We supply distribution boards for workshops and small plants, and need our own three-pole moulded case circuit breaker to protect 100 A feeders.
The maker builds low-voltage switchgear in series.

1. Carry 100 A at 400 V, 50/60 Hz, to IEC 60947-2, category A. Insulation 690 V, impulse 6 kV.
2. Interrupt 25 kA (ultimate) and 13 kA (service) at 400 V. Hot gas must leave at the supply end, away from the operator.
3. Hold 105 A for two hours; trip within two hours at 130 A. Trip at once from a current between 900 and 1,500 A. The user sets nothing.
4. The handle shows on, off and tripped. A fault must open the breaker even if someone holds the handle on. The handle must not reach off while a contact is welded.
5. At most 40 N at the handle, resetting included. The trip can be tried with a finger.
6. Mount upright on a flat metal panel with four M4 screws at 25 x 111 mm. Poles are 25 mm apart, supply at the top.
7. Take cable lugs with a 6.4 mm hole and a palm up to 16 mm wide, for 35 mm² cable, and phase barriers 3 mm thick. Terminals may warm by 80 K at most.
8. Stay within 85 mm wide, 145 mm high and 95 mm deep, handle included.
9. Hold two of our accessory units, each 12 x 32 x 11 mm. An electrician fits them with the breaker off, without a finger reaching live works.
10. 200,000 a year, at a factory cost under €12.
11. Moulds should open in a straight line, with side cores only where nothing else will do. Assembly is by hand into an open case, and the trip setting must be made on the closed breaker.

The designer's answer:

**What the breaker has to survive**

Four demands shape the design: 100 A without overheating, a 25 kA arc, a trip that no hand can block, and 6 kV between parts that sit 25 mm apart. For 6 kV the standard asks 5.5 mm of clearance.

**Fitting three poles and one mechanism into 85 x 145 mm**

1. **One mechanism, over the middle pole.** Its frame is 29.6 mm wide outside. Beside the poles it would make the case about 105 mm wide, against 85 allowed. Over the middle pole the body stays 75 mm wide, and a phenolic crossbar carries all three contact arms.

2. **One break per pole.** Two breaks in series would share the arc, but need a second chute. An arc chamber is 26 mm long, so the 130 mm body would grow to 156 mm. A single break leaves the load end free for the trip unit.

3. **Case in glass-filled polyester (BMC).** It stands beside arcs and holds the hot terminals, and a thermoset does not soften under them. Base and middle cover meet 42 mm above the panel. Along the arc chambers, tongues of the cover go 5 mm into grooves of the base. The front cover is flame-retardant polycarbonate, whose pivots snap in.

**Contacts that press, part and do not weld**

4. **Pressure.** Each contact spring has about 20.6 N/mm and is pressed 2 mm at ON. At the tip that gives 20.6 × 2 × 7.5/33.5 = 9 N, a little less after play in the pins. The crossbar travels about 4.2° past touch, or 2.6 mm at the tip. Play in the pins takes up a third of that; the rest lets worn tips still press.

5. **Tips.** Silver-tin oxide meets silver-nickel; unlike materials resist welding. Apart from braze and a 3 µm plating, silver is confined to these small tips, which serves the cost.

6. **Arc.** The line strap doubles back under its contact, so its current runs opposite to that in the arm and helps to throw the arm open. The open gap is 14 mm. Seven steel plates, 1.5 mm thick with 1.9 mm between them, split the arc. Gas leaves through a fibre baffle and vents at the supply end.

**A toggle that no hand can hold**

7. **Latched toggle.** A plain over-centre switch is cheaper, but a hand could hold it on. Here the toggle hangs from a cradle, and a latch holds the cradle. Release it and the toggle folds, wherever the handle is.

8. **Springs.** Two main springs of 15 N/mm are stretched about 5 mm at ON: 76 N each. The cradle's nose then bears on the latch with an estimated 65 N. The latch's levers cut this to 65 × 3.4/9.3 = 24 N at its toe. The toe rests on a stainless catch with 0.6 mm of bite at 6 mm radius, so about 6° of the trip bar frees it.

9. **Three readable places.** From ON to tripped is 13°, from tripped to OFF 16.5°. At the handle's 56.5 mm radius these are 13 and 16 mm.

10. **Welded contact.** Two heels on the handle yoke land on cams of the crossbar at 9.5°, unless the contacts are open. OFF lies at 14°, so the handle cannot reach it.

**Sensing overload and short circuit for under €12**

11. **No electronics.** Current transformers, a board and an actuator would sense more finely, but add cost to a breaker with nothing to set. A bimetal and a magnet in each pole do the work.

12. **The load strap is the heater.** In nickel silver it has about 0.6 mΩ: 100² × 0.0006 = 6 W. Copper conducts some 17 times better and would give about 0.4 W, too little for the bimetal. One strap thus saves a separate heater, at the price of a warmer load terminal.

13. **Overload travel.** The bimetal's screw must move 0.8 mm of gap, 0.9 mm to clear the catch and 0.4 mm of its own bending: 2.1 mm. The estimate is 1.7 mm at 105 A and 2.5 mm at 130 A. A port in the cover reaches the screw on the closed breaker.

14. **Magnet.** A steel U round the strap pulls an armature against a spring. The armature strikes the trip bar after 5.6° and shuts after 10°. It rests on plastic steps, since iron behind it would hold it back.

**Live works near fingers and panel**

15. **Between poles.** The frame's side is 14.8 mm from the middle; the outer poles' braids and arm pins begin at 21 mm. That leaves 6.2 mm beside the crossbar's bearings, where the wall is open.

16. **Toward the panel.** Straps and frame are screwed from behind, because the works cover them in front. Aramid paper covers the eight live heads.

17. **Toward the hand.** The handle's curved skirt still overlaps its slot by about 1.5 mm at the ends of travel. Two pockets, 14 x 37 mm and 13 mm deep, take the accessories. Small windows lead from them to trip bar and crossbar.

**Making 200,000 a year**

- Base, middle cover and crossbar: compression moulded, with draft. Side cores are needed only in the middle cover, for hinge pivots and calibration ports. The crossbar's pin holes are drilled.
- Front cover, handle, button, trip bar, chute holders: injection moulded. One pin cores the handle's screw hole; the catch is moulded into the trip bar.
- Straps, frame, handle yoke, magnet yokes: progressive dies. Drawn collars give M3 threads in 2 and 2.5 mm strip.
- Arms, links, bimetals, armatures, splitter plates, catch: blanked. Cradle and latch are also case hardened, and nose and ledge ground.
- Tips: pressed and sintered. Rivets, studs and knee pin: cold headed. Hubs of cradle and latch: cut from tube. Springs: coiled. Baffles and back plate: die cut.
- Bought: braids, dowel and grooved pins, screws, nuts, washers, port plugs.

**Order of assembly**

1. Braze tips, braids, bimetals and magnet yokes to their conductors before any plastic is near. These sets also take the armatures, their springs and the calibration screws.
2. Pin the arms and their springs into the crossbar.
3. Build the toggle and handle into the frame, hook the springs, rivet and grease, then join the crossbar with its drive pin.
4. Lay terminal nuts, line straps and works into the base. Screw from behind; stick on the back plate.
5. Add trip bar, latch spring, chutes and baffles.
6. Fit the middle cover, button and front cover.
7. Calibrate through the ports, plug them, test, and add the terminal screws.

**Check against the brief**

1. 100 A, 690 V, 6 kV: the clearance is drawn at 6.2 mm against 5.5 mm, but end play may leave only about 5.6 mm. Tolerances may take the rest: their sum must be worked out, and braids narrowed and arm pins shortened if it fails. Creepage for 690 V must be worked out too. Carrying 100 A, insulation and impulse: to be tested.
2. 25 and 13 kA: to be tested. Nothing latches a blown-open arm; the magnet must trip the toggle before it falls back, and both times are still to be worked out. Gas exit at the supply end: met; away from the operator: not shown, as the 9.4 mm screw keyways there open toward the operator. They need covers unless a test shows no gas there.
3. 105/130 A: to be tested, with only 0.4 mm of travel to spare each way. Instant trip: estimated at 1,160 A, to be tested; 10% of spring force shifts it by about 5%.
4. Three places, free trip and welded-contact block: met by geometry, to be proved by test. Between snap and ON stop, the toggle relies on its swing; whether that closes the contacts fully must be calculated before release.
5. Handle: estimated 25 N at most, to be tested. Finger test: provided by the red button, its force to be tested.
6. Mounting and pole pitch: met, 25 x 111 mm and 25 mm.
7. Lugs and barriers: met; 16 mm palms enter pockets at least 16.6 mm wide, 3 mm barriers slots of at least 3.4 mm. The 80 K rise: to be tested; the breaker loses about 26 W.
8. Size: met, 75 x 130 x 86.5 mm against 85 x 145 x 95 mm.
9. Accessory room: met, 14 x 37 x 13 mm for units of 12 x 32 x 11 mm. Finger safety: to be tested with a probe.
10. Cost: not costed, so €12 isn't shown; parts and labour have yet to be priced. No electronics, the strap as heater and small silver tips serve it.
11. Tools, open-case assembly and closed setting: met, with side cores in two mouldings.

design.py (build123d, millimetres) builds the pieces and their assembly, and ends with product, the parts list, where each made piece names the folder of its shop programs. Its other words: bodies: what moves as one, the first standing still; joins: how the copies of a body hold; joints: a tree, each at 0 in the pose drawn; stops: copies that meet at the end of a range; loops: pins that close a linkage; followers: pushed along until they touch; springs: their two ends; order: each copy with the way it comes from, and how far; show: about six seconds of the product at work; stands: false if it is held, hung or bolted down; mounted: what a wall, door or bench holds; slings: cloth or cord fast to two bodies; limbs: a latch, tab or flap that bends as part of its piece; yearly: how many are made in a year; spec: the ratings, loads, sizes and flows of such a product. Part 1 of 2:

FILE: design.py
"""Three-pole moulded case circuit breaker, 100 A, 400 V, 25 kA.

Pieces are drawn as the breaker lies on its back: x across the poles, y toward the line end,
z out of the panel. Levers are drawn about their pivots, most of them as they stand with the breaker ON.
"""
from math import acos, asin, atan2, copysign, cos, degrees, radians, sqrt, tan

from build123d import *


# Case
WIDTH, LENGTH, DEPTH, PITCH = 75, 130, 60, 25
POLES, SIDES = (-PITCH, 0, PITCH), (-1, 1)
SEAM, DRAFT = 42, 0.6
END_W, END_STEP, END_TAPER = 71.6, 3, 1.5
CHAMBERS = ((-35.2, -14.2), (-12, 12), (14.2, 35.2))
CHAMBER_Y, FLOOR, ROOF, LIP, PLAY = 46.5, 3, 57, 3.5, 0.25
ARC_WALL_Y, ARC_Y, ARC_W, BULKHEAD_Y = 13.5, (15.5, 41.6), 18.6, (26.5, 28.5)  # arc chambers
ARC_LAP, TONGUE_T, TONGUE_END, THROAT_X, VENT_Z = 5, 2, 43, 6.7, 50
ACCESSORY_X, ACCESSORY_Y, ACCESSORY_Z = (19, 33), (-26, 11), 47
PORT_D, TRIP_SEAT_X = 7, 17
BAY_X, BAY_Y, POLE_WALL = 15.9, -29.5, 2  # the middle chamber widens into a bay for the frame
POCKET_Y, POCKET_W, POCKET_ROOF, SHELF, HOLLOW_Z, TERMINAL_Y, KEYWAY_W = 48.7, 17, 51, 24, 15.5, 57, 9.4
SCREW_D, SCREW_L, LUG_HOLE, WASHER_T = 6, 16, 6.4, 1.6  # M6 terminals for cable lugs with a 6.4 hole, to 16 wide
NUT_FLATS, NUT_H = 10, 5.2  # trap for an ISO 4032 M6 nut
MOUNT_Y, MOUNT_SEAT = 55.5, 53  # M4 cheese-head panel screws (ISO 1207) at 25 x 111
CASE_SCREWS = [(i * PITCH / 2, j * CHAMBER_Y) for i in SIDES for j in SIDES]
COVER_SCREWS = [(i * PITCH / 2, 35.5) for i in SIDES]
CASE_SEAT, COVER_SEAT, PILOT = 54.5, 61.5, 2.5
BARRIER_W, BARRIER_Y = 3, 61.3  # slots for phase barriers 3 thick
REBATE_X, REBATE_Y, REBATE_Z = 35.3, 10, 8
GROOVE_Y, LEAD_W, LEAD_Z = -6.5, 2.2, 50  # the groove in each side runs right through, to draw from the mould
PAD, BACK_SEAT = 5, 3.2
LINE_SCREW_Y, LOAD_SCREW_Y, FRAME_SCREW_Y = 32, -34, (0.3, 8.3)
BACK_SCREWS = [(x, y) for x in POLES for y in (LINE_SCREW_Y, LOAD_SCREW_Y)] + [(0, y) for y in FRAME_SCREW_Y]
BACK_W, BACK_L, BACK_T = 67, 88, 0.5

# Front cover
FRONT_Y, FRONT_Z, FRONT_WALL = 45, 64, 2
PANEL_X, PANEL_Y, PANEL_Z = 35, (-26, 25), 68
NOSE_X, NOSE_END_Z, NOSE_Z = 11, 72, 74.3
WINDOW_X, WINDOW_Y, LABEL_DEPTH = 5.5, (-20.5, 10), 0.5
HINGE_X, HINGE_Y, HINGE_Z, HINGE_R, PIVOT_D = 35.3, -57.5, 57, 3, 2.4
SWING_R = 39.7  # the cover clears the button as it swings open
CAP_X, CAP_Y, CAP_W, CAP_L, CAP_Z = 7.7, -23.1, 4.2, 3, 73.2
STEM_X, STEM_Y, STEM_D, BUTTON_PAD, BUTTON_TOP, BUTTON_STROKE = 7.1, -22.8, 2, 64.6, 70.3, 2.3
LEG_T, LEG_W, BARB = 1, 1.3, 0.7  # the button's snap leg
HANDLE_W, HANDLE_R, SKIRT_W, SKIRT_R, SKIRT_HALF, SKIRT_END = 8.6, 56.5, 11.6, 36, 41, 23.1
SHIELD_W, SHIELD_HALF, DOME_W, DOME_R, HANDLE_SLOT = 15.6, 11, 18.8, SKIRT_R + 2.2, 26.6

# Pivots as (y, z), with the breaker ON; turns are counted from +y toward +z
BAR = Vector(-9.5, 13)
ARM = BAR + (3, 8)
DRIVE = BAR + (13.2, 0)
KNEE = Vector(0.1, 29.5)  # the toggle stands just short of straight, held there by the main springs
CRADLE = Vector(8.8, 44.2)
TOP = CRADLE + (-12.1, 4.3)
YOKE = Vector(-5, 30)
LATCH = Vector(-24, 30.3)
TRIP = Vector(-33, 38)
ROCKER = Vector(-37.2, 26)
BAR_OPEN, WIPE, BLOW_OFF = 28.5, 4.5, 17  # play in the pins takes up a third of the wipe
CRADLE_TRIP, CRADLE_RESET = -22.5, 2
COCKED = CRADLE_RESET - CRADLE_TRIP
HANDLE_ON, HANDLE_MID, HANDLE_BLOCKED, HANDLE_RESET = -15.5, -2.5, 9.5, 15.5
HANDLE_OFF = HANDLE_MID - (HANDLE_RESET - HANDLE_MID) * CRADLE_TRIP / COCKED
LATCH_FREE, TRIP_FREE = 12, -11.2
ARMATURE_REST, ARMATURE_RUN, ARMATURE_PULL = 4, -5.6, -10  # it leans back, and runs free before it strikes the trip bar

# Mechanism; its pins, hooks, ledge and catch are greased with MoS2 grease at assembly
PIN, HOLE, STUD_D, JOURNAL_D, TAIL_D = 3, 3.1, 4, 3.5, 2.5
CRADLE_T, LINK_T, YOKE_T, FRAME_T, HUB_D, HUB_WALL = 1.5, 1, 1.5, 2, 4.3, 0.6
UPPER_X, LOWER_X, YOKE_X, FRAME_X = 0.9, 2, 11.1, 12.8  # inner faces
YOKE_R, YOKE_HALF, BRIDGE_HALF, YOKE_BEND, FRAME_BEND, FRAME_COLLAR = 31, 6.4, 7.5, 1.2, 1.5, 1.3
RESET_PIN, HOOK_Y, CAM_R, HEEL_R = Vector(-8, 22), 1.2, 10, 1.5
LEDGE, LEDGE_SLOPE, NOSE_L, NIB_Z, LATCH_SEAT = Vector(3, 5.5), 4, 1.8, 42.3, 0.4  # the ledge, from the latch's pivot
NOSE = LATCH + LEDGE - CRADLE
CATCH_R, CATCH_BITE, CATCH_T, TOE_H = 6, 0.6, 1, 2
SPRING_X, GROOVE_D, GROOVE_W, ARM_PIN_L, DRIVE_PIN_L = 7.05, 2.5, 1.45, 8, 30
LINK_R, SHAFT_D, TRIP_D, PADDLE_W, PADDLE_T, TAB_Z = 2.8, 10, 4, 11, 2.85, 2

# Current path, arc chute and trip unit
STRAP_T, STRAP_R, STRAP_W, STRAP_COLLAR, HEATER_W, LEG_Y = 2.5, 2, 12, 0.8, 7, 41.5
LOOP_Y, RUNNER_Y, FOOT_Y = 21, 36, -19.5
CONTACT_Y, TIP_L, TIP_T, ARM_T, ARM_R = 27, 6, 1.5, 3, 4
LOOP_Z = PAD + 2 * (STRAP_T + STRAP_R)
TAIL_Y, TAIL_UNDER, TAIL_TOP, WELL, WELL_D = -12.5, -2.5, 3, Vector(-4.5, -5), 6
BRAID_W, BRAID_T, BRAID_LAP, BRAID_R, BRAID_Y = 8, 3, 6, 6, -27.8
CHUTE_Y, CHUTE_X, CHUTE_Z, CHUTE_BORE, CHUTE_WALL, ROOF_END = (16, 40.2), 8.7, 41.9, 13, 1.8, BULKHEAD_Y[1] + 0.5
PLATE_Y, PLATE_W, PLATE_T, PLATE_Z = (19, 40.1), 14.4, 1.5, [17 + 3.4 * i for i in range(7)]
BAFFLE_Y, BAFFLE_T = 40.3, 1
BIMETAL_T, BIMETAL_Z, COLLAR, ADJUST_Z, ADJUST_D, ADJUST_L, ADJUST_GAP = 1, (10, 51), 0.9, 47, 2.5, 8, 0.8
MAGNET_T, MAGNET_X, MAGNET_BEND, MAGNET_Z, POLE_TOP, NECK_Y = 2, 7.5, 1, (10.5, 21), 17.5, -39.55
ARMATURE_T, ARMATURE_TOP, FORK_W, FORK_L, RETURN = 1.5, 47, HEATER_W + 1, 8, Vector(5.1, 16.5)
PEG_D, PEG_H = 1.7, 0.8

# Coil springs: wire, outside diameter, active coils, free length
MAIN_SPRING = (1.5, 7.8, 13.5, 28.6)
CONTACT_SPRING = (1, 5.6, 5, 12.5)
LATCH_SPRING = (0.3, 3, 9, 11.5)
ARMATURE_SPRING = (0.35, 2.7, 9, 9.6)
BUTTON_SPRING = (0.3, 3.2, 3, 5.3)


def turned(point, angle, about=Vector()):
    return about + (Vector(point) - about).rotate(Axis.Z, angle)


def polar(radius, angle):
    return turned((radius, 0), angle)


def heading(way):
    return degrees(atan2(way.Y, way.X))


def knee_between(low, high):
    """The knee of the toggle, folded toward the load end."""
    lower, upper, span = (KNEE - DRIVE).length, (TOP - KNEE).length, (high - low).length
    along = (lower**2 - upper**2 + span**2) / (2 * span)
    return low + turned((along, sqrt(lower**2 - along**2)), heading(high - low))


STOP_PIN = YOKE + turned((YOKE_HALF + STUD_D / 2, 24), HANDLE_ON)
STOP_STUD = YOKE + turned((-YOKE_HALF - STUD_D / 2, 11), HANDLE_RESET)
# At HANDLE_BLOCKED the yoke's heels move straight at the crossbar's axis, and land on its cams unless the contacts are open
HEEL_WAY = polar(1, heading(YOKE - BAR) + degrees(acos((CAM_R + HEEL_R) / (YOKE - BAR).length)))

# Where the levers stand when tripped
ARM_NOW, DRIVE_NOW = turned(ARM, BAR_OPEN, BAR), turned(DRIVE, BAR_OPEN, BAR)
TOP_NOW = turned(TOP, CRADLE_TRIP, CRADLE)
KNEE_NOW = knee_between(DRIVE_NOW, TOP_NOW)
ARM_TURN = BAR_OPEN - WIPE
UPPER_TURN = heading(KNEE_NOW - TOP_NOW) - heading(KNEE - TOP)
LOWER_TURN = heading(KNEE_NOW - DRIVE_NOW) - 90


def on_arm(point):
    return ARM_NOW + turned(point, ARM_TURN)


def armature_back(z, pull=0):
    return ROCKER + turned((-ARMATURE_T / 2, z - ROCKER.Y), ARMATURE_REST + pull)


# The two ends of each coil spring, as (y, z); the main springs hook round the knee pin and the yoke's bridge
MAIN_HOOKS = KNEE_NOW, YOKE + turned((HOOK_Y, YOKE_R - 0.7), HANDLE_MID)
MAIN_ENDS = [a + (a - b).normalized() * 2 for a, b in (MAIN_HOOKS, MAIN_HOOKS[::-1])]
CONTACT_ENDS = [BAR + turned((WELL.X, z), BAR_OPEN) for z in (WELL.Y, ARM.Y - BAR.Y + TAIL_UNDER + 0.6)]
LATCH_ENDS = (TRIP + turned((0.25, NIB_Z - TRIP.Y), TRIP_FREE),
              LATCH + turned((LATCH_SEAT - 0.1, NIB_Z - LATCH.Y), LATCH_FREE))
ARMATURE_ENDS = Vector(-LEG_Y - STRAP_T, RETURN.Y), armature_back(RETURN.Y)
BUTTON_ENDS = Vector(STEM_Y, BUTTON_PAD), Vector(STEM_Y, BUTTON_TOP - 1.2)
ADD, CUT, COMMON = Mode.ADD, Mode.SUBTRACT, Mode.INTERSECT


def outline(*corners):
    """A polygon; a third number rounds that corner."""
    with BuildSketch(mode=Mode.PRIVATE) as sketch:
        points = [tuple(c)[:2] for c in corners]
        area = sum(a[0] * b[1] - a[1] * b[0] for a, b in zip(points, points[1:] + points[:1]))
        Polygon(points if area > 0 else points[::-1], align=None)
        for x, y, *radius in corners:
            if any(radius):
                fillet(sketch.vertices().sort_by_distance((x, y, 0))[0], radius[0])
    return sketch.sketch


def both_sides(*half):
    """An outline that is symmetric about its second axis."""
    return outline(*half, *[(-c[0], *c[1:]) for c in reversed(half)])


def prism(shape, start, end, mode=ADD, plane=Plane.XY, taper=DRAFT):
    """Extrudes a flat shape from one level to another; it narrows by the draft on the way."""
    with BuildPart(mode=Mode.PRIVATE) as feature:
        extrude(shape, end - start)
        if taper:
            draft(feature.faces().filter_by(Plane.XY, reverse=True), Plane.XY, taper if end > start else -taper)
    add(plane.offset(start) * feature.part, mode=mode)


def across(shape, start, end, mode=ADD):
    """A side view (y, z), extruded straight across the poles."""
    prism(shape, start, end, mode, Plane.YZ, 0)


def rect(xs, ys, r=0):
    return outline((xs[0], ys[0], r), (xs[1], ys[0], r), (xs[1], ys[1], r), (xs[0], ys[1], r))


def disc(d, centre=(0, 0)):
    with BuildSketch(mode=Mode.PRIVATE) as sketch:
        with Locations(centre):
            Circle(d / 2)
    return sketch.sketch


def hexagon(across_flats, y=0):
    with BuildSketch(mode=Mode.PRIVATE) as sketch:
        with Locations((0, y)):
            RegularPolygon(across_flats / 2, 6, major_radius=False)
    return sketch.sketch


def hole(d, start, end, centre=(0, 0), plane=Plane.XY):
    prism(disc(d, centre), start, end, CUT, plane, 0)


def about(centre, width):
    return centre - width / 2, centre + width / 2


def ribbon(path, t, width, plane=Plane.YZ):
    """Strip of thickness t, bent along its middle line."""
    section = Plane(path @ 0, x_dir=(0, 0, 1), z_dir=path % 0) * rect(about(0, width), about(0, t))
    sweep(plane * section, plane * path)


def body(start, end):
    """The outside of the case, with its narrower ends."""
    prism(rect(about(0, WIDTH), about(0, LENGTH - 2 * END_STEP), 0.8), start, end)
    prism(rect(about(0, END_W), about(0, LENGTH), 0.8), start, end)


def seat(pivot, d, top):
    """Open bearing for a bar that is laid in from the front."""
    r, flare = d / 2 + 0.1, (top - pivot.Y) * tan(radians(DRAFT))
    with BuildSketch(mode=Mode.PRIVATE) as sketch:
        with Locations(pivot):
            Circle(r)
            add(both_sides((r, 0), (r + flare, top - pivot.Y)))
    return sketch.sketch


LAP_X = PITCH + ARC_W / 2 + 1.5
LEG_SLOT = rect((STEM_X + 0.4, CAP_X + CAP_W / 2 + PLAY), (STEM_Y - LEG_W - PLAY, STEM_Y + PLAY))
AT_POLES = [(x, 0) for x in POLES]
AT_TERMINALS = [Pos(x, 0) * Rot(0, 0, turn) for x in POLES for turn in (0, 180)]
AT_WALL_ENDS = [Pos(side * PITCH / 2, 0) * Rot(0, 0, turn) for side in SIDES for turn in (0, 180)]


def make_base():
    with BuildPart() as base:
        body(SEAM, 0)
        for x, xs in zip(POLES, CHAMBERS):
            prism(rect(xs, (-CHAMBER_Y, ARC_WALL_Y), 0.8), SEAM, FLOOR, CUT)
            prism(rect(about(x, ARC_W), (ARC_Y[0], CHAMBER_Y), 0.8), SEAM, FLOOR, CUT)
        for side in SIDES:  # the ends of the bay hold the frame against the hand
            prism(rect((side * 13, side * (BAY_X + POLE_WALL + 0.4)), (BAY_Y - 3, ARC_WALL_Y + 1)), FLOOR, SEAM)
        prism(rect(about(0, 2 * BAY_X), (BAY_Y, ARC_WALL_Y)), SEAM, FLOOR, CUT)
        with Locations(AT_POLES):  # slot for the arm; ribs back the baffle and keep both straps straight
            prism(rect(about(0, ARM_T + 1.6), about(ARC_WALL_Y + 1, 6)), SEAM, 14, CUT)
            for side in SIDES:
                guide = side * (STRAP_W / 2 + PLAY)
                prism(rect((guide, side * 10), (BAFFLE_Y + BAFFLE_T + 0.15, CHAMBER_Y + 1)), FLOOR, LOOP_Z)
                prism(rect((side * 7.8, side * 10), (CHAMBER_Y - 2.5, CHAMBER_Y + 1)), FLOOR, SEAM)
                prism(rect((guide, side * 8.7), (FOOT_Y - 7, FOOT_Y - 2)), FLOOR, PAD + STRAP_T)
        for side in SIDES:  # along the arc chambers the walls take the cover's tongues and laps
            for xs, end in ((about(side * PITCH / 2, TONGUE_T + 2 * PLAY), TONGUE_END + PLAY),
                            ((side * PITCH, side * (LAP_X + PLAY)), ARC_Y[1])):
                prism(rect(xs, (ARC_Y[0], end)), SEAM, SEAM - ARC_LAP - PLAY, CUT)
        with Locations(CASE_SCREWS):
            prism(disc(7.6), FLOOR, SEAM)
            hole(PILOT, SEAM, CASE_SEAT - 26)
        with Locations(AT_TERMINALS):  # pocket, trap for the nut, and the hollow behind it
            prism(rect(about(0, POCKET_W), (LEG_Y, 67)), SEAM, SHELF, CUT)
            prism(hexagon(NUT_FLATS + 0.3, TERMINAL_Y), SHELF, SHELF - NUT_H - 0.1, CUT)
            prism(rect(about(0, POCKET_W - 2), (POCKET_Y, 67), 1), 0, HOLLOW_Z, CUT)
            hole(SCREW_D + 0.6, SHELF, 0, (0, TERMINAL_Y))
        for pivot, d in (BAR, SHAFT_D), (TRIP, TRIP_D):
            across(seat(pivot, d, SEAM), -19, 19, CUT)
        for side in SIDES:  # rebate and groove
            prism(rect((side * (REBATE_X - 2), side * 36), (-CHAMBER_Y - 1, REBATE_Y + 2)), FLOOR, REBATE_Z + 2)
            prism(rect((side * REBATE_X, side * 40), (-67, REBATE_Y)), 0, REBATE_Z, CUT)
            prism(rect((side * (WIDTH / 2 - 0.7), side * 40), about(GROOVE_Y, 1.6)), 0, SEAM, CUT)
        with Locations(AT_WALL_ENDS):  # holes for the panel screws, slots for phase barriers
            for start in 0, SEAM:
                prism(disc(5, (0, MOUNT_Y)), start, SEAM / 2, CUT)
            prism(rect(about(0, BARRIER_W + 1.3), (BARRIER_Y, 68), 1.2), 0, SEAM, CUT)
        # Screws go in from behind, under an insulating plate
        prism(rect(about(0, BACK_W + 0.4), about(0, BACK_L + 0.4), 3), 0, BACK_T + 0.1, CUT)
        prism(rect(about(0, 10), (FRAME_SCREW_Y[0] - 5, ARC_WALL_Y + 1), 1), FLOOR, PAD)
        with Locations(BACK_SCREWS):
            prism(disc(9.4), FLOOR, PAD)
            prism(disc(6.2), 0, BACK_SEAT, CUT)
            hole(3.4, 0, PAD)
    return base.part


def dome(radius, width, mode, ys=about(YOKE.X, 90)):
    """A vault about the handle's pivot."""
    with BuildPart(mode=Mode.PRIVATE) as vault:
        prism(rect(about(0, width), ys), ROOF - 1 if mode == CUT else ROOF, 72)
        across(disc(2 * radius, YOKE), -20, 20, COMMON)
    add(vault.part, mode=mode)


def make_middle_cover():
    with BuildPart() as cover:
        body(SEAM, DEPTH)
        with BuildSketch(Plane.YZ):  # the ends fall away toward the front
            with BuildLine():
                end = RadiusArc((LENGTH / 2, SEAM), (LENGTH / 2 - END_TAPER, DEPTH - 1), -250)
                Polyline(end @ 1, (LENGTH / 2 - END_TAPER - 1, DEPTH), (0, DEPTH), (0, SEAM), end @ 0)
            make_face()
            mirror(about=Plane.YZ)
        extrude(amount=WIDTH, both=True, mode=COMMON)
        for x, xs in zip(POLES, CHAMBERS):  # a bulkhead stands on each chute's roof, and keeps its gas from the works
            prism(rect(xs, (-CHAMBER_Y, ARC_WALL_Y), 0.8), SEAM, ROOF, CUT)
            prism(rect(about(x, ARC_W - 3), (ARC_Y[0] + 0.7, BULKHEAD_Y[0]), 0.8), SEAM, ROOF, CUT)
            prism(rect(about(x, ARC_W), (BULKHEAD_Y[1], ARC_Y[1])), SEAM, ROOF, CUT)
        with Locations(CASE_SCREWS):
            prism(disc(9.6), ROOF, SEAM)
        with Locations(COVER_SCREWS):
            hole(PILOT, DEPTH, 51.2)
        for side in SIDES:  # walls of the bay, and lips that overlap the walls of the base
            for outer, ys in (BAY_X + POLE_WALL + 0.2, (BAY_Y - 3, ARC_WALL_Y + 1)), (TRIP_SEAT_X + 0.2, (TRIP.X - 3, BAY_Y)):
                prism(rect((side * 13, side * outer), ys), ROOF, SEAM)
            for wall, inward, rear in (BAY_X + POLE_WALL, 1, BAY_Y), (CHAMBERS[2][1], -1, -LEG_Y):
                for near, far, start, end in (-0.5, 1.95, ROOF, SEAM), (PLAY, 1.75, SEAM, SEAM - LIP):
                    xs = side * (wall + inward * near), side * (wall + inward * far)
                    prism(rect(xs, (rear, ARC_WALL_Y - 0.8)), start, end)
            for xs, end in ((about(side * PITCH / 2, TONGUE_T), TONGUE_END),
                            ((side * (PITCH + ARC_W / 2), side * LAP_X), ARC_Y[1] - PLAY)):
                prism(rect(xs, (ARC_Y[0] + PLAY, end)), SEAM, SEAM - ARC_LAP)
        for side in SIDES:  # accessory pockets, with windows to the trip bar and the crossbar
            prism(rect((side * (BAY_X + 1), side * 36), (ACCESSORY_Y[0] - 2, ARC_WALL_Y + 1)), ROOF, ACCESSORY_Z - 2)
            prism(rect([side * x for x in ACCESSORY_X], ACCESSORY_Y, 1), DEPTH, ACCESSORY_Z, CUT)
            for x, y in (PITCH, STEM_Y + 0.5), (PITCH + 4.5, DRIVE.X - 1):
                prism(rect(about(side * x, 4), about(y, 5), 1), SEAM, DEPTH, CUT)
            prism(rect((side * (HINGE_X - 2.3), side * 36), (-CHAMBER_Y - 1, -30)), ROOF, HINGE_Z - HINGE_R - 2.3)
        prism(rect(about(0, 2 * BAY_X), (BAY_Y, ARC_WALL_Y + 0.7)), SEAM, ROOF, CUT)
        # Vault over the yoke and the handle's skirt
        dome(DOME_R, DOME_W, ADD)
        dome(YOKE_R + 4.5, 2 * BAY_X, ADD)
        pad = rect((3.4, DOME_W / 2 - 0.2), (STEM_Y - 2, STEM_Y + 2.5), 0.5)
        prism(pad - LEG_SLOT - Pos(0, -1) * LEG_SLOT, DEPTH, BUTTON_PAD)
        dome(YOKE_R + 2.8, 2 * BAY_X - 4, CUT, (BAY_Y, ARC_WALL_Y + 0.5))
        dome(SKIRT_R + 0.3, SHIELD_W + 0.7, CUT, (STEM_Y, ARC_WALL_Y))
        for radius, width in (SKIRT_R + 0.3, SKIRT_W + 1.2), (SKIRT_R + 0.8, HANDLE_W + 0.8):
            dome(radius, width, CUT)
        prism(rect(about(0, SKIRT_W + 1.5), (0, ARC_Y[0] + 2)), SEAM, ROOF, CUT)
        prism(rect(about(0, HANDLE_W + 1.6), about(YOKE.X, HANDLE_SLOT), 0.5), 70, DEPTH, CUT, taper=0)
        hole(STEM_D + 0.25, 70, ROOF, (STEM_X, STEM_Y))
        prism(LEG_SLOT, BUTTON_PAD, ROOF - 1, CUT)
        with Locations(AT_TERMINALS):
            prism(rect(about(0, POCKET_W), (POCKET_Y, 67)), SEAM, POCKET_ROOF, CUT)
            for width, floor in (KEYWAY_W, SEAM), (KEYWAY_W + 2.8, DEPTH - 0.6):
                prism(rect(about(0, width), (TERMINAL_Y - width / 2, 80), width / 2 - 0.1), DEPTH, floor, CUT)
        with Locations(AT_POLES):
            # End walls reach down to the straps; at the line end their cheeks screen the case joint from the exhaust
            for ys in (-POCKET_Y, -CHAMBER_Y), (ARC_Y[1], POCKET_Y):
                prism(rect(about(0, POCKET_W - 2 * PLAY), ys), SEAM, SHELF + STRAP_T + 0.1)
            prism(rect(about(0, 2 * THROAT_X), (BAFFLE_Y, CHAMBER_Y)), SHELF, ROOF, CUT)
            for side in SIDES:  # vents
                prism(rect((side * 1.5, side * THROAT_X), about(CHAMBER_Y, 8)), SHELF, VENT_Z, CUT)
            hole(PORT_D, CHAMBER_Y - 1, POCKET_Y + 1, (0, ADJUST_Z), Plane.XZ)  # to calibrate the closed breaker
        # Ledges hold the armature down over its whole swing; ramps lead it in to their steps, where it rests
        rest, under = armature_back(ARMATURE_TOP).X, ARMATURE_TOP + 0.3
        ledge = outline((-POCKET_Y, SEAM), (rest - 3.5, SEAM), (rest, under - 1.5), (rest, under), (0, under), (0, ROOF),
                        (-POCKET_Y, ROOF))
        with BuildPart():
            for x, (left, right) in zip(POLES, CHAMBERS):
                for xs in (left - 0.5, x - 6.2), (x + 6.2, right + 0.5):
                    prism(rect(xs, (-CHAMBER_Y - 0.5, ROCKER.X + 4)), ROOF, SEAM)
            across(ledge, -WIDTH, WIDTH, COMMON)
        for side in SIDES:
            # Tongues close the bearings of crossbar and trip bar
            for pivot, d, flare, xs in ((BAR, SHAFT_D, 0.3, (BAY_X, BAY_X + POLE_WALL + 0.4)),
                                        (TRIP, TRIP_D, -0.2, (CHAMBERS[1][1], TRIP_SEAT_X))):
                prism(rect([side * x for x in xs], about(pivot.X, d + flare)), SEAM, pivot.Y + d / 2 + 0.1)
            # Room and pivot for the front cover's hinge arm
            with BuildPart(mode=CUT):
                prism(rect((side * (HINGE_X - 0.35), side * 40), (-68, 0)), DEPTH, SEAM)
                across(hinge_arm(0.3), -41, 41, COMMON)
            across(disc(PIVOT_D + 0.3, (HINGE_Y, HINGE_Z)), side * (HINGE_X - 2), side * 40, CUT)
            prism(rect((side * (WIDTH / 2 - 0.5), side * 40), about(GROOVE_Y, 1.1)), DEPTH, SEAM, CUT)
            prism(rect((side * PITCH, side * 40), about(GROOVE_Y, LEAD_W)), DEPTH, LEAD_Z, CUT)  # lets an accessory's leads out
        with Locations(CASE_SCREWS):
            prism(disc(7), DEPTH, CASE_SEAT, CUT)
            prism(disc(3.4), SEAM, DEPTH, CUT)
        with Locations(AT_WALL_ENDS):
            prism(disc(8.2, (0, MOUNT_Y)), DEPTH, MOUNT_SEAT, CUT, taper=3)
            prism(disc(5, (0, MOUNT_Y)), SEAM, DEPTH, CUT)
            prism(rect(about(0, BARRIER_W + 0.8), (BARRIER_Y, 68), 1.2), DEPTH, SEAM, CUT)
    return cover.part


def hinge_arm(play):
    """Side view of a hinge arm, or with play, of the room for it."""
    under = HINGE_Z - HINGE_R - play
    tip = (-67, under), (-67, DEPTH)
    if not play:
        tip = (HINGE_Y - HINGE_R, under, HINGE_R - 0.1), (HINGE_Y - HINGE_R, DEPTH, HINGE_R - 0.1)
    return outline((-32 + play, DEPTH), (-39 + play, under), *tip)


def nose(drop):
    """Side view of the arched surround of the handle."""
    with BuildSketch(mode=Mode.PRIVATE) as sketch:
        with BuildLine():
            low, high = PANEL_Y
            arch = ThreePointArc((low, NOSE_END_Z - drop), ((low + high) / 2, NOSE_Z - drop), (high, NOSE_END_Z - drop))
            Polyline(arch @ 1, (high, DEPTH), (low, DEPTH), arch @ 0)
        make_face()
    return sketch.sketch


def arched(shape, drop, mode):
    with BuildPart(mode=Mode.PRIVATE) as block:
        prism(shape, DEPTH + (FRONT_WALL if mode == ADD else 0), 76)
        across(nose(drop), -15, 15, COMMON)
    add(block.part, mode=mode)


def button_relief(mode):
    with BuildPart(mode=Mode.PRIVATE) as relief:
        prism(rect((WINDOW_X - 0.5, 10), (CAP_Y, CAP_Y + 6)), DEPTH, NOSE_Z)
        across(disc(2 * SWING_R, (HINGE_Y, HINGE_Z)), 0, 15, COMMON)
        prism(rect((3.1, WINDOW_X), (CAP_Y, WINDOW_Y[0] + 0.8)), DEPTH, PANEL_Z)
    add(relief.part, mode=mode)


def make_front_cover():
    low, high = PANEL_Y
    with BuildPart() as cover:
        prism(rect(about(0, WIDTH), about(0, 2 * FRONT_Y)), DEPTH, FRONT_Z)
        chamfer(cover.edges().group_by(Axis.Z)[-1].filter_by(Axis.X), 2.8)
        prism(rect(about(0, 2 * PANEL_X), PANEL_Y, 0.8), FRONT_Z, PANEL_Z, taper=3)
        fillet(cover.edges().group_by(Axis.Z)[-1], 0.6)
        arched(rect(about(0, 2 * NOSE_X), PANEL_Y, 0.8), 0, ADD)
        prism(rect(about(0, WIDTH - 2 * FRONT_WALL), about(0, 2 * FRONT_Y - 7), 1), DEPTH, FRONT_Z - FRONT_WALL, CUT)
        prism(rect(about(0, 2 * (PANEL_X - FRONT_WALL)), (low + 1.8, high - 1.8), 1), DEPTH, PANEL_Z - FRONT_WALL, CUT)
        arched(rect(about(0, 2 * NOSE_X - 3), (low + 1.8, high - 1.8), 1), FRONT_WALL, CUT)
        with BuildPart(mode=Mode.PRIVATE) as collar:  # round the window, down to the vault
            prism(rect(about(0, 2 * WINDOW_X + 3), (WINDOW_Y[0] - 1.3, WINDOW_Y[1] + 1.5), 1), 76, FRONT_Z)
            across(nose(1), -15, 15, COMMON)
        add(collar.part)
        across(disc(2 * DOME_R + 0.4, YOKE), *about(0, DOME_W + 0.4), CUT)
        prism(rect(about(0, 2 * WINDOW_X + 0.1), WINDOW_Y, 0.6), 76, DEPTH, CUT)
        for side in SIDES:  # sunk fields for the labels
            prism(rect((side * (NOSE_X + 0.6), side * (PANEL_X - 1.2)), WINDOW_Y), PANEL_Z, PANEL_Z - LABEL_DEPTH, CUT)
        with BuildPart(mode=Mode.PRIVATE) as field:
            prism(rect(about(0, 2 * NOSE_X - 1.6), (WINDOW_Y[1] + 1, high - 4)), 76, PANEL_Z)
            across(nose(LABEL_DEPTH), -15, 15, CUT)
        add(field.part, mode=CUT)
        prism(rect((3.1, 10), (STEM_Y - 2.2, STEM_Y + 1.2)), DEPTH, BUTTON_TOP, CUT)
        prism(rect(about(CAP_X, CAP_W + 0.3), about(CAP_Y, CAP_L + 0.3), 0.6), BUTTON_TOP, 76, CUT, taper=0)
        button_relief(CUT)
        with Locations(COVER_SCREWS):
            prism(disc(9), FRONT_Z - 1, DEPTH)
            prism(disc(6.4), FRONT_Z, COVER_SEAT, CUT)
            hole(3.2, FRONT_Z, DEPTH)
        with Locations(CASE_SCREWS):
            prism(disc(7.1), FRONT_Z, DEPTH, CUT)
        for side in SIDES:
            with BuildPart():
                prism(rect((side * HINGE_X, side * WIDTH / 2), (-67, 0)), DEPTH, SEAM)
                across(hinge_arm(0), -40, 40, COMMON)
            with BuildPart() as pivot:
                across(disc(PIVOT_D, (HINGE_Y, HINGE_Z)), side * (HINGE_X + 1), side * (HINGE_X - 1.6))
                chamfer(pivot.faces().sort_by_distance((0, HINGE_Y, HINGE_Z))[0].edges(), 0.5)
    return cover.part


def sector(radius, half_angle):
    with BuildSketch(mode=Mode.PRIVATE) as sketch:
        Circle(radius)
        add(outline((0, 0), polar(2 * radius, 90 - half_angle), polar(2 * radius, 90 + half_angle)), mode=COMMON)
    return sketch.sketch


def make_handle():
    with BuildSketch() as skirt:
        add(sector(SKIRT_R, SKIRT_HALF))
        Circle(SKIRT_R - 1.8, mode=CUT)
        Rectangle(2 * SKIRT_END, 99, mode=COMMON)
    shield = skirt.sketch & sector(SKIRT_R + 1, SHIELD_HALF)  # between the live spring hooks and the window
    with BuildSketch() as pad:
        add(sector(SKIRT_R + 0.5, 15))
        Circle(SKIRT_R - 1, mode=CUT)
    grip = both_sides((3.3, SKIRT_R - 1), (2.2, 44, 20), (1.7, HANDLE_R, 0.7))
    edge = BRIDGE_HALF + 0.1
    saddle = both_sides((edge, YOKE_R), (edge, YOKE_R - 1), (edge + 1.4, YOKE_R - 1, 0.4), (edge + 1.4, SKIRT_R - 1.5))
    with BuildPart() as handle:
        for side in SIDES:
            for shape, width in (skirt.sketch, SKIRT_W), (shield, SHIELD_W):
                prism(shape, 0, side * width / 2, plane=Plane.YZ)
            for shape in pad.sketch, grip:
                prism(shape, 0, side * HANDLE_W / 2, plane=Plane.YZ)
            prism(saddle, 0, side * 3, plane=Plane.YZ, taper=0)  # sits on the yoke
            prism(both_sides((1.5, SKIRT_R + 1.5, 0.3), (0.8, 43, 0.3)), side * HANDLE_W / 2, side * 3.3, CUT, Plane.YZ)
        hole(PILOT, YOKE_R, YOKE_R + 8.6)
    return handle.part


def make_trip_button():
    x, y, under = CAP_X - STEM_X, CAP_Y - STEM_Y, BUTTON_ENDS[1].Y
    (left, right), foot, barb = about(x, CAP_W), BUTTON_PAD + BUTTON_STROKE, ROOF + 0.5
    with BuildPart() as button:
        prism(rect((left, right), about(y, CAP_L), 0.5), under, CAP_Z, taper=0)
        fillet(button.edges().group_by(Axis.Z)[-1], 0.4)
        # A hook limits the stroke both ways, and the stem reaches the trip bar
        hook = outline((x, under), (x, BUTTON_TOP), (left - 2, BUTTON_TOP), (left - 2, foot), (left - 0.5, foot),
                       (left - 0.5, under))
        prism(hook, 0, 1.6, plane=Plane.XZ, taper=0)
        # A leg snaps under the middle cover, and keeps it in while the front cover is open
        leg = outline((right, under), (right, barb), (right + BARB, barb), (right + BARB, barb - 0.4), (right, barb - 2),
                      (right - LEG_T, barb - 2), (right - LEG_T, under))
        prism(leg, 0, LEG_W, plane=Plane.XZ, taper=0)
        prism(disc(STEM_D), under, TRIP.Y + TAB_Z + 0.5, taper=0)
    return button.part


def make_port_plug():
    wall = POCKET_Y - CHAMBER_Y + 0.3
    return pin((PORT_D + 0.8, -1, 0), (PORT_D, 0, wall), (PORT_D + 0.7, wall, wall + 0.7))


def make_back_plate():
    with BuildPart() as plate:
        prism(rect(about(0, BACK_W), about(0, BACK_L), 3), 0, BACK_T, taper=0)
    return plate.part


CROSSBAR_HOLES = (ARM - BAR, PIN + 0.2), (DRIVE - BAR, HOLE)


def make_crossbar(drilled=True):
    arm, drive = ARM - BAR, DRIVE - BAR
    rear, front, bottom = -9.2, drive.X + 4, WELL.Y - 1.2
    ledge = arm.Y - ARM_R / cos(radians(WIPE)) - (front - arm.X) * tan(radians(WIPE))
    heel = arm + turned((TAIL_Y + 0.3, TAIL_UNDER), BLOW_OFF)
    cheek = outline((rear - 1, bottom + 2.2), (rear + 1.2, bottom), (0, bottom, 3), (6, -4, 5), (front + 1, -3.4),
                    (front + 1, 4.5), (9, 5.5, 2), (5, 11.5, 3), (-0.5, 11.5, 3), (-3.5, 7, 2), (rear - 1, 5.8))
    with BuildPart(mode=Mode.PRIVATE) as block:
        for end in bottom - 1, 12:
            prism(rect(about(0, 12.5), (rear, front), 1), 0, end)
        across(cheek, -8, 8, COMMON)
    with BuildPart(mode=Mode.PRIVATE) as cams:  # they bar the yoke from OFF while a contact is shut
        for side in SIDES:
            prism(rect((side * (BRAID_W / 2 + 0.6), side * (FRAME_X - 0.3)), (-7.7, -3.6)), 0, CAM_R)
        across(disc(2 * CAM_R), -FRAME_X, FRAME_X, COMMON)
    with BuildPart() as bar:
        across(disc(SHAFT_D), -PITCH, PITCH)
        with Locations([(x, 0) for x in POLES]):
            add(block.part)
        add(cams.part)
        for side in SIDES:  # flanges locate it and shield the bearings
            x = BAY_X + POLE_WALL + 0.5
            revolve(outline((side * x, 0), (side * (x + 0.4), 7), (side * (x + 2), 7), (side * (x + 2), 0)), Axis.X)
        for x in POLES:
            prism(rect(about(x, ARM_T + 0.45), (WELL.X, 20)), 12, ledge, CUT)
            prism(rect(about(x, ARM_T + 0.45), (-12, WELL.X + 1)), 12, heel.Y, CUT)
            prism(disc(WELL_D + 0.1, (x, WELL.X)), 12, WELL.Y, CUT)
        prism(rect(about(0, 2 * LOWER_X + LINK_T + 1.6), (arm.X + 1, 20)), 12, ledge, CUT)
        for side in SIDES:  # slots for the lower links
            for start in bottom, 12:
                prism(rect(about(side * (LOWER_X + LINK_T / 2), 1.6), (7, 20)), start, 0, CUT)
        if drilled:
            for centre, d in CROSSBAR_HOLES:
                across(disc(d, centre), -35, 35, CUT)
    return bar.part


def make_catch():  # the latch's toe rests on the sill of its window; the round hole keys it into the trip bar
    with BuildSketch() as blank:
        add(rect(about(0, 6), (-CATCH_R - 2.6, 2.1), 0.8))
        add(rect(about(0, 3.2), (-CATCH_R, TOE_H + 0.9 - CATCH_R), 0.4), mode=CUT)
        Circle(0.75, mode=CUT)
    with BuildPart() as catch:
        prism(blank.sketch, -CATCH_BITE / 2, CATCH_T - CATCH_BITE / 2, plane=Plane.XZ, taper=0)
    return catch.part


def make_trip_bar():
    with BuildPart() as bar:
        across(disc(TRIP_D), *about(0, 2 * PITCH + PADDLE_W + 1))
        for side in SIDES:  # stiffened where it carries the catch
            prism(rect(about(0, 20), about(0, TRIP_D + 1), 0.8), 0, side * 1.7, plane=Plane.XZ)
        for x in POLES:  # paddles for bimetal and armature
            for low, thick in (-1, TRIP_D / 2 - 0.1), (7.5, PADDLE_T):
                prism(rect(about(x, PADDLE_W), (low, 9.8), 0.8), 0, thick, plane=Plane.XZ)
        prism(disc(2, (0, NIB_Z - TRIP.Y)), 0, -1.4, plane=Plane.XZ)
        for x in -PITCH, STEM_X + 0.5, PITCH:  # tabs for the button, and for releases in the accessory pockets
            prism(rect(about(x, 3), (-1, TAB_Z + 0.1)), 0, TRIP.X - STEM_Y - 1.5, plane=Plane.XZ)
        for side in SIDES:  # lugs locate it between the pole walls
            prism(rect((side * 10, side * 11.7), (-4.5, 0)), 0, -1.5, plane=Plane.XZ)
        add(make_catch(), mode=CUT)
    return bar.part


def strap_path(end):
    """From the terminal down to the floor; the line strap then doubles back under its contact."""
    top, leg, low = SHELF + STRAP_T / 2, end * (LEG_Y + STRAP_T / 2), PAD + STRAP_T / 2
    foot, radius = (LOOP_Y if end > 0 else FOOT_Y, low), STRAP_R + STRAP_T / 2
    with BuildLine(mode=Mode.PRIVATE) as path:
        FilletPolyline((end * LENGTH / 2, top), (leg, top), (leg, low), foot, radius=radius)
        if end > 0:
            loop = JernArc(foot, (-1, 0), radius, -180)
            Line(loop @ 1, (RUNNER_Y, LOOP_Z - STRAP_T / 2))
    return path.wire()


def thread(y, t, collar):
    """M3 in a drawn collar, for a screw from behind."""
    prism(disc(3 + t, (0, y)), PAD + t, PAD + t + collar, taper=0)
    hole(3, PAD, PAD + t + collar, (0, y))


def strap(end, screw_y, *half):
    """A bent bar with a hole for the terminal and an M3 thread; half is its outline from the terminal on."""
    with BuildPart() as bar:
        ribbon(strap_path(end), STRAP_T, STRAP_W + 1)
        prism(both_sides((STRAP_W / 2, end * (LENGTH / 2 - 1), 1.5), *half), 0, SEAM, COMMON, taper=0)
        hole(LUG_HOLE, 0, SEAM, (0, end * TERMINAL_Y))
        thread(screw_y, STRAP_T, STRAP_COLLAR)
    return bar.part


def make_line_strap():
    return strap(1, LINE_SCREW_Y, (STRAP_W / 2, 0))


def make_load_strap():  # CuNi18Zn20, 0.6 milliohm: its narrow leg heats the bimetal and drives the magnet
    wide, narrow = STRAP_W / 2, HEATER_W / 2
    with BuildPart() as bar:
        add(strap(-1, LOAD_SCREW_Y, (wide, -POCKET_Y, 1), (narrow, -CHAMBER_Y, 1), (narrow, -39, 1), (wide, -37, 1),
                  (wide, FOOT_Y, 1.5)))
        for side in SIDES:  # two ears seat the armature's spring
            prism(rect((0, wide), about(RETURN.Y + side * 2.8, STRAP_T), 0.6), LEG_Y, LEG_Y + STRAP_T, plane=Plane.XZ, taper=0)
    return bar.part


def flat(shape, t, *holes):
    """A flat blank about its middle plane, with (centre, diameter) of each hole."""
    with BuildPart() as piece:
        across(shape, -t / 2, t / 2)
        for centre, d in holes:
            across(disc(d, centre), -t, t, CUT)
    return piece.part


def make_contact_arm():
    end = CONTACT_Y - ARM.X + TIP_L / 2
    with BuildSketch() as blank:
        add(outline((TAIL_Y, TAIL_UNDER, 0.5), (0, TAIL_UNDER), (0, -ARM_R), (end + 0.5, -ARM_R, 1), (end + 2, 1, 1.5),
                    (end - 3, TAIL_TOP, 3), (TAIL_Y, TAIL_TOP, 0.5)))
        add(disc(2 * ARM_R, (0, -0.1)))
    return flat(blank.sketch, ARM_T, ((0, 0), PIN))


def tip(width):
    with BuildPart() as piece:
        prism(rect(about(0, width), about(0, TIP_L), 0.5), 0, TIP_T, taper=0)
    return piece.part


def make_fixed_tip():
    return tip(TIP_L)


def make_moving_tip():
    return tip(ARM_T)


def make_braid():  # from the arm's tail to the foot of the load strap, with the slack that ON takes up
    start, end = (on_arm((y, TAIL_TOP + BRAID_T / 2)) for y in (TAIL_Y + BRAID_LAP, TAIL_Y))
    low = PAD + STRAP_T + BRAID_T / 2
    with BuildLine() as line:
        Line(start, end)
        level = JernArc(end, end - start, BRAID_R, -ARM_TURN) @ 1
        Line(level, (BRAID_Y, level.Y))
        loop = JernArc((BRAID_Y, level.Y), (-1, 0), (level.Y - low) / 2, 180)
        Line(loop @ 1, (FOOT_Y, low))
    with BuildPart() as braid:
        ribbon(line.wire(), BRAID_T, BRAID_W)
    return braid.part


def make_bimetal():  # brazed over its lowest 3 mm; its screw moves 1.7 at 105 A and 2.5 at 130 A, and trips at 2.1
    with BuildPart() as strip:
        prism(rect(about(0, HEATER_W), BIMETAL_Z, 1), 0, -BIMETAL_T, plane=Plane.XZ, taper=0)
        prism(disc(ADJUST_D + BIMETAL_T, (0, ADJUST_Z)), 0, COLLAR, plane=Plane.XZ, taper=0)  # drawn collar, M2.5
        hole(ADJUST_D, 2, -2, (0, ADJUST_Z), Plane.XZ)
    return strip.part


def channel(inner, t, radius, web, ends):
    """Middle line of a U."""
    x = inner + t / 2
    with BuildLine(mode=Mode.PRIVATE) as path:
        FilletPolyline((-x, ends), (-x, web), (x, web), (x, ends), radius=radius + t / 2)
    return path.wire()


MAGNET_PATH = channel(MAGNET_X, MAGNET_T, MAGNET_BEND, -LEG_Y - STRAP_T - MAGNET_T / 2, -30)
FRAME_PATH = channel(FRAME_X, FRAME_T, FRAME_BEND, PAD + FRAME_T / 2, 60)
YOKE_PATH = channel(YOKE_X, YOKE_T, YOKE_BEND, YOKE_R - YOKE_T / 2, -10)


def make_magnet_yoke():  # the armature rocks in its flared notches, and shuts flat on the poles
    (low, high), root, top, chin = MAGNET_Z, -LEG_Y - 0.5, ROCKER.Y + 2.2, ROCKER.Y - 2.6
    (back, floor, _), (foot, head) = armature_back(ROCKER.Y), (armature_back(z, ARMATURE_PULL) for z in (low, POLE_TOP))
    lip = back + ARMATURE_T + 0.1
    side = outline((-47, low), (foot.X, low, 0.5), (head.X, head.Y, 0.5), (NECK_Y, head.Y + 1, 0.5), (NECK_Y, chin, 0.8),
                   (lip + 2.8, chin, 0.8), (lip + 2.8, top, 0.5), (lip + 0.5, top, 0.4), (lip, floor), (back, floor),
                   (back - 0.9, top, 0.4), (root, top, 0.8), (root, high, 0.5), (-47, high))
    with BuildPart() as yoke:
        ribbon(MAGNET_PATH, MAGNET_T, 100, Plane.XY)
        across(side, -12, 12, COMMON)
    return yoke.part


def make_armature():  # forked round the bimetal and its screw
    x, low, top = MAGNET_X + MAGNET_T, MAGNET_Z[0] - ROCKER.Y, ARMATURE_TOP - ROCKER.Y
    neck, back, peg = MAGNET_X - 0.2, ARMATURE_T / 2, RETURN - (0, ROCKER.Y)
    blank = both_sides((x, low, 0.8), (x, -5.2, 0.6), (neck, -5.2, 0.4), (neck, 0), (x, 0), (x, 8, 1), (neck, 11, 1),
                       (neck, top, 0.5), (FORK_W / 2, top, 0.5), (FORK_W / 2, top - FORK_L, 1))
    with BuildPart() as armature:
        prism(blank, -back, back, plane=Plane.XZ, taper=0)
        prism(disc(PEG_D, peg), back, back + PEG_H, plane=Plane.XZ, taper=0)  # half-sheared peg for the spring
        hole(PEG_D, -back, PEG_H - back, peg, Plane.XZ)
    return armature.part


def make_chute_holder():
    front, back = CHUTE_Y
    with BuildPart() as holder:
        prism(rect(about(0, 2 * CHUTE_X), (FLOOR, CHUTE_Z)), -back, -front, plane=Plane.XZ)
        prism(rect(about(0, CHUTE_BORE), (0, CHUTE_Z - CHUTE_WALL)), -back, -front, CUT, Plane.XZ)
        prism(rect(about(0, CHUTE_BORE), about(CHUTE_Z, 8)), -back, -ROOF_END, CUT, Plane.XZ)  # open behind the bulkhead
        for z in PLATE_Z:
            prism(rect(about(0, PLATE_W + 0.6), about(z, PLATE_T + 0.55)), -back, 0.1 - PLATE_Y[0], CUT, Plane.XZ)
    return holder.part


def make_splitter_plate():  # the notch draws the arc in; between the ears its gas rises to the vents
    front, back = PLATE_Y
    half = ((5, back - 2.7, 0.8), (5, back, 0.5), (PLATE_W / 2, back, 0.5), (PLATE_W / 2, front, 0.8), (3.6, front, 0.8),
            (2.9, 31.5, 2), (0.8, 34.2, 0.5))
    with BuildPart() as plate:
        prism(both_sides(*half), -PLATE_T / 2, PLATE_T / 2, taper=0)
    return plate.part


def make_vent_baffle():  # closed where it screens the line strap from the plates, slotted above
    with BuildSketch() as blank:
        add(both_sides((6.2, 9.5), (6.2, FLOOR), (CHUTE_X, FLOOR), (CHUTE_X, ROOF - 0.2)))
        with Locations((0, 43)), GridLocations(0, 5, 1, 5):
            SlotOverall(CHUTE_BORE, 3, mode=CUT)
    with BuildPart() as baffle:
        prism(blank.sketch, 0, -BAFFLE_T, plane=Plane.XZ, taper=0)
    return baffle.part


def make_frame():
    rear, front = BAY_Y + 0.2, ARC_WALL_Y - 0.2
    side = outline((-3.8, 0), (12.7, 0), (12.7, 20), (front, 38), (front, SEAM + 1), (front + 0.4, SEAM + 4),
                   (front + 0.4, 55.5, 3), (3, 55.5, 3), (-1, 44, 3), (-18, 44, 3), (-23, 35, 2), (rear, 35, 1),
                   (rear, 26, 3), (-16, 19, 3), (-3.8, 19, 3))
    lift = (DRIVE_NOW - DRIVE).normalized()
    with BuildSketch() as window:  # the drive pin meets its top when the contacts are open
        with BuildLine():
            Line(DRIVE - lift * 0.3, DRIVE_NOW - lift * 0.7)
            offset(amount=PIN / 2 + 0.7)
        make_face()
    with BuildPart() as frame:
        ribbon(FRAME_PATH, FRAME_T, 100, Plane.XZ)
        across(side, -BAY_X, BAY_X, COMMON)
        across(window.sketch, -BAY_X, BAY_X, CUT)
        for centre, d in (CRADLE, PIN), (LATCH, PIN), (YOKE, PIN), (STOP_STUD, PIN), (STOP_PIN, STUD_D):
            across(disc(d + 0.1, centre), -BAY_X, BAY_X, CUT)
        for y in FRAME_SCREW_Y:
            thread(y, FRAME_T, FRAME_COLLAR)
    return frame.part


def make_handle_yoke():
    wing, eye = RESET_PIN + (-3.3, 3.2), YOKE_HALF - 0.1
    leg = outline((YOKE_HALF, -YOKE_HALF, eye), (YOKE_HALF, wing.Y, 1), (BRIDGE_HALF, wing.Y + 2, 1), (BRIDGE_HALF, 35),
                  (-BRIDGE_HALF, 35), (-BRIDGE_HALF, wing.Y, 0.5), (wing.X, wing.Y, 3), (wing.X, wing.Y - 5.7, 3),
                  (-YOKE_HALF, 14.5, 2), (-YOKE_HALF, -YOKE_HALF, eye))
    tip, root = (turned(point, -HANDLE_BLOCKED) for point in (BAR + HEEL_WAY * (CAM_R + HEEL_R) - YOKE, HEEL_WAY * 2.5))
    with BuildPart() as yoke:
        ribbon(YOKE_PATH, YOKE_T, 100, Plane.XZ)
        across(leg + hull((tip, HEEL_R), (root, 3.5)), -FRAME_X, FRAME_X, COMMON)
        across(disc(STUD_D + 0.1), -FRAME_X, FRAME_X, CUT)
        across(disc(HOLE, RESET_PIN), -FRAME_X, FRAME_X, CUT)
        hole(HOLE, 20, 35)
        for x in SIDES:  # each spring hooks round the web between two holes
            for y in SIDES:
                hole(2.6, 20, 35, (x * (SPRING_X - 0.35), HOOK_Y + y * 2.6))
    return yoke.part


def make_cradle():
    def seen(point, turn):
        return turned(point - CRADLE, -turn)

    def cam(k):
        """The reset pin runs up the horn, from the tripped place (0) to the latched one (1)."""
        a, b = (seen(YOKE + turned(RESET_PIN, HANDLE_MID + n * (HANDLE_RESET - HANDLE_MID)), CRADLE_TRIP + n * COCKED)
                for n in (k, k + 0.01))
        return a + turned(b - a, 90).normalized() * PIN / 2

    valley, horn = cam(-0.22), cam(1.14)
    hollow = cam(0.46) + (cam(0.46) - (valley + horn) / 2) * 0.7
    stop = seen(STOP_PIN, CRADLE_TRIP)
    shoulder = polar(9.5, heading(stop) + degrees(asin(STUD_D / 2 / stop.length)))
    heel, wall = turned(NOSE, 16), NOSE.X + NOSE_L  # the wall over the nose stops the latch
    with BuildSketch() as blank:
        add(outline((NOSE.X - 1, NOSE.Y), (wall, NOSE.Y, 0.5), (wall, -1.2, 1.5), (horn.X - 1.6, horn.Y - 1.7, 1),
                    (horn.X, horn.Y, 0.5), (hollow.X, hollow.Y, 14), (valley.X, valley.Y, 1), (-15.5, 1.2, 2), (-15.5, 7.7, 3.3),
                    (shoulder.X, shoulder.Y, 1), (0, 0), (0, -3.5), (-20.5, -8, 3), (heel.X + 1.8, heel.Y, 0.8),
                    (NOSE.X - 1, heel.Y)))
        with BuildSketch(mode=CUT):  # the latch rides on this arc while tripped
            add(rect(about(NOSE.X, 12), (NOSE.Y + 0.5, heel.Y - 1)))
            Circle(NOSE.length, mode=CUT)
        Circle(4)
    return flat(blank.sketch, CRADLE_T, ((0, 0), HUB_D + 0.1), (TOP - CRADLE, JOURNAL_D + 0.1))


def hull(*discs):
    with BuildSketch(mode=Mode.PRIVATE) as sketch:
        for centre, radius in discs:
            add(disc(2 * radius, centre))
        for (a, ra), (b, rb) in zip(discs, discs[1:] + discs[:1]):
            normal = polar(1, heading(b - a) - 90 + degrees(asin((ra - rb) / (b - a).length)))
            add(outline(a, a + normal * ra, b + normal * rb, b))
        if len(discs) > 2:
            add(outline(*[centre for centre, _ in discs]))
    return sketch.sketch


def make_upper_link():  # its lobe meets the cradle's hub as the toggle reaches ON
    lobe = CRADLE - TOP + polar(HUB_D / 2 + 2, 215)
    return flat(hull((Vector(), LINK_R), (KNEE - TOP, LINK_R), (lobe, 2)), LINK_T, ((0, 0), TAIL_D + 0.1), (KNEE - TOP, HOLE))


def make_lower_link():
    span = (KNEE - DRIVE).length
    with BuildSketch() as blank:
        SlotCenterPoint((0, span / 2), (0, span), 2 * LINK_R)
    return flat(blank.sketch, LINK_T, ((0, 0), HOLE), ((0, span), HOLE))

def make_latch():  # the cradle lifts its ledge well beside the pivot, so it turns once the catch lets go of its toe
    root, lip = (LEDGE + polar(reach, LEDGE_SLOPE) for reach in (-0.8, 1.6))
    toe, nib = TRIP - (CATCH_BITE / 2, CATCH_R) - LATCH, NIB_Z - LATCH.Y
    chin = toe.X + CATCH_BITE  # the catch rests against it
    with BuildSketch() as blank:
        add(outline((2.8, 0), (root.X, root.Y, 0.2), (lip.X, lip.Y), (lip.X, nib - 0.8), (2.6, nib + 2, 0.8),
                    (LATCH_SEAT, nib + 2, 0.3), (LATCH_SEAT, nib + 0.8), (-1, nib + 0.8, 0.5), (-1, nib - 0.8, 0.5),
                    (LATCH_SEAT, nib - 0.8), (LATCH_SEAT, nib - 2.2, 0.5), (-2.5, toe.Y + TOE_H + 0.6, 2),
                    (toe.X, toe.Y + TOE_H), (toe.X, toe.Y), (chin, toe.Y), (chin, -0.4, 0.5), (-2.8, -2.2)))
        Circle(3.8)
        with Locations(turned(CRADLE - LATCH, -LATCH_FREE)):  # this face rides on the cradle's arc
            Circle(NOSE.length + 0.02, mode=CUT)
    return flat(blank.sketch, CRADLE_T, ((0, 0), HUB_D + 0.1))


def pin(*steps):
    """A round piece along z, from (diameter, start, end) of each step."""
    with BuildPart() as piece:
        for d, start, end in steps:
            prism(disc(d), start, end, taper=0)
    return piece.part


HEAD_RIM, HEAD_H, PEEN_RIM, PEEN_H = 0.8, 0.6, 0.5, 0.5


def tail(d, face, riveted):
    """The end of a rivet beyond a face, as set or as headed."""
    peened = d + 2 * PEEN_RIM
    width, height = (peened, PEEN_H) if riveted else (d, PEEN_H * (peened / d) ** 2)
    return width, face, face + copysign(height, face)


def through_pin(d, half, riveted):
    return pin((d + 2 * HEAD_RIM, half, half + HEAD_H), (d, -half, half), tail(d, -half, riveted))


def make_frame_pin(riveted=True):
    return through_pin(PIN, FRAME_X + FRAME_T, riveted)


def make_stop_pin(riveted=True):  # catches the cradle, and the yoke at ON
    return through_pin(STUD_D, FRAME_X + FRAME_T, riveted)


def make_reset_pin(riveted=True):
    return through_pin(PIN, YOKE_X + YOKE_T, riveted)


def make_stud(riveted=True):  # pivot or stop of the handle yoke
    out = FRAME_X + FRAME_T
    return pin((STUD_D, YOKE_X, FRAME_X), (PIN, FRAME_X, out), tail(PIN, out, riveted))


def make_link_rivet(riveted=True):  # the cradle turns on its shoulder
    out = UPPER_X + LINK_T
    return pin((JOURNAL_D, -UPPER_X, UPPER_X), (TAIL_D, -out, out), *[tail(TAIL_D, s * out, riveted) for s in SIDES])


def make_knee_pin(grooved=True):  # the collar lies between the upper links, the grooves take the spring hooks
    with BuildPart() as knee:
        add(pin((PIN, -SPRING_X - 2, SPRING_X + 2), (4.4, 0.05 - UPPER_X, UPPER_X - 0.05)))
        if grooved:
            with Locations([(0, 0, s * SPRING_X - GROOVE_W / 2) for s in SIDES]):
                add(tube(PIN + 1, GROOVE_D, GROOVE_W), mode=CUT)
    return knee.part


def tube(outer, inner, length):
    with BuildPart() as piece:
        prism(disc(outer), 0, length, taper=0)
        Hole(inner / 2)
    return piece.part


def make_hub():  # keeps cradle or latch square on its pin
    return tube(HUB_D, HUB_D - 2 * HUB_WALL, 2 * FRAME_X - 0.4)


def make_arm_pin():  # its grooved middle bites into the arm, so that it stays clear of the pole walls
    return pin((PIN, -ARM_PIN_L / 2, ARM_PIN_L / 2), (PIN + 0.08, -ARM_T / 2, ARM_T / 2))


def coil(spring, ends):
    wire, outer = spring[:2]
    return tube(outer, outer - 2 * wire, round((ends[1] - ends[0]).length, 2))


def make_main_spring():
    return coil(MAIN_SPRING, MAIN_ENDS)


def make_contact_spring():
    return coil(CONTACT_SPRING, CONTACT_ENDS)


def make_latch_spring():
    return coil(LATCH_SPRING, LATCH_ENDS)


def make_armature_spring():
    return coil(ARMATURE_SPRING, ARMATURE_ENDS)
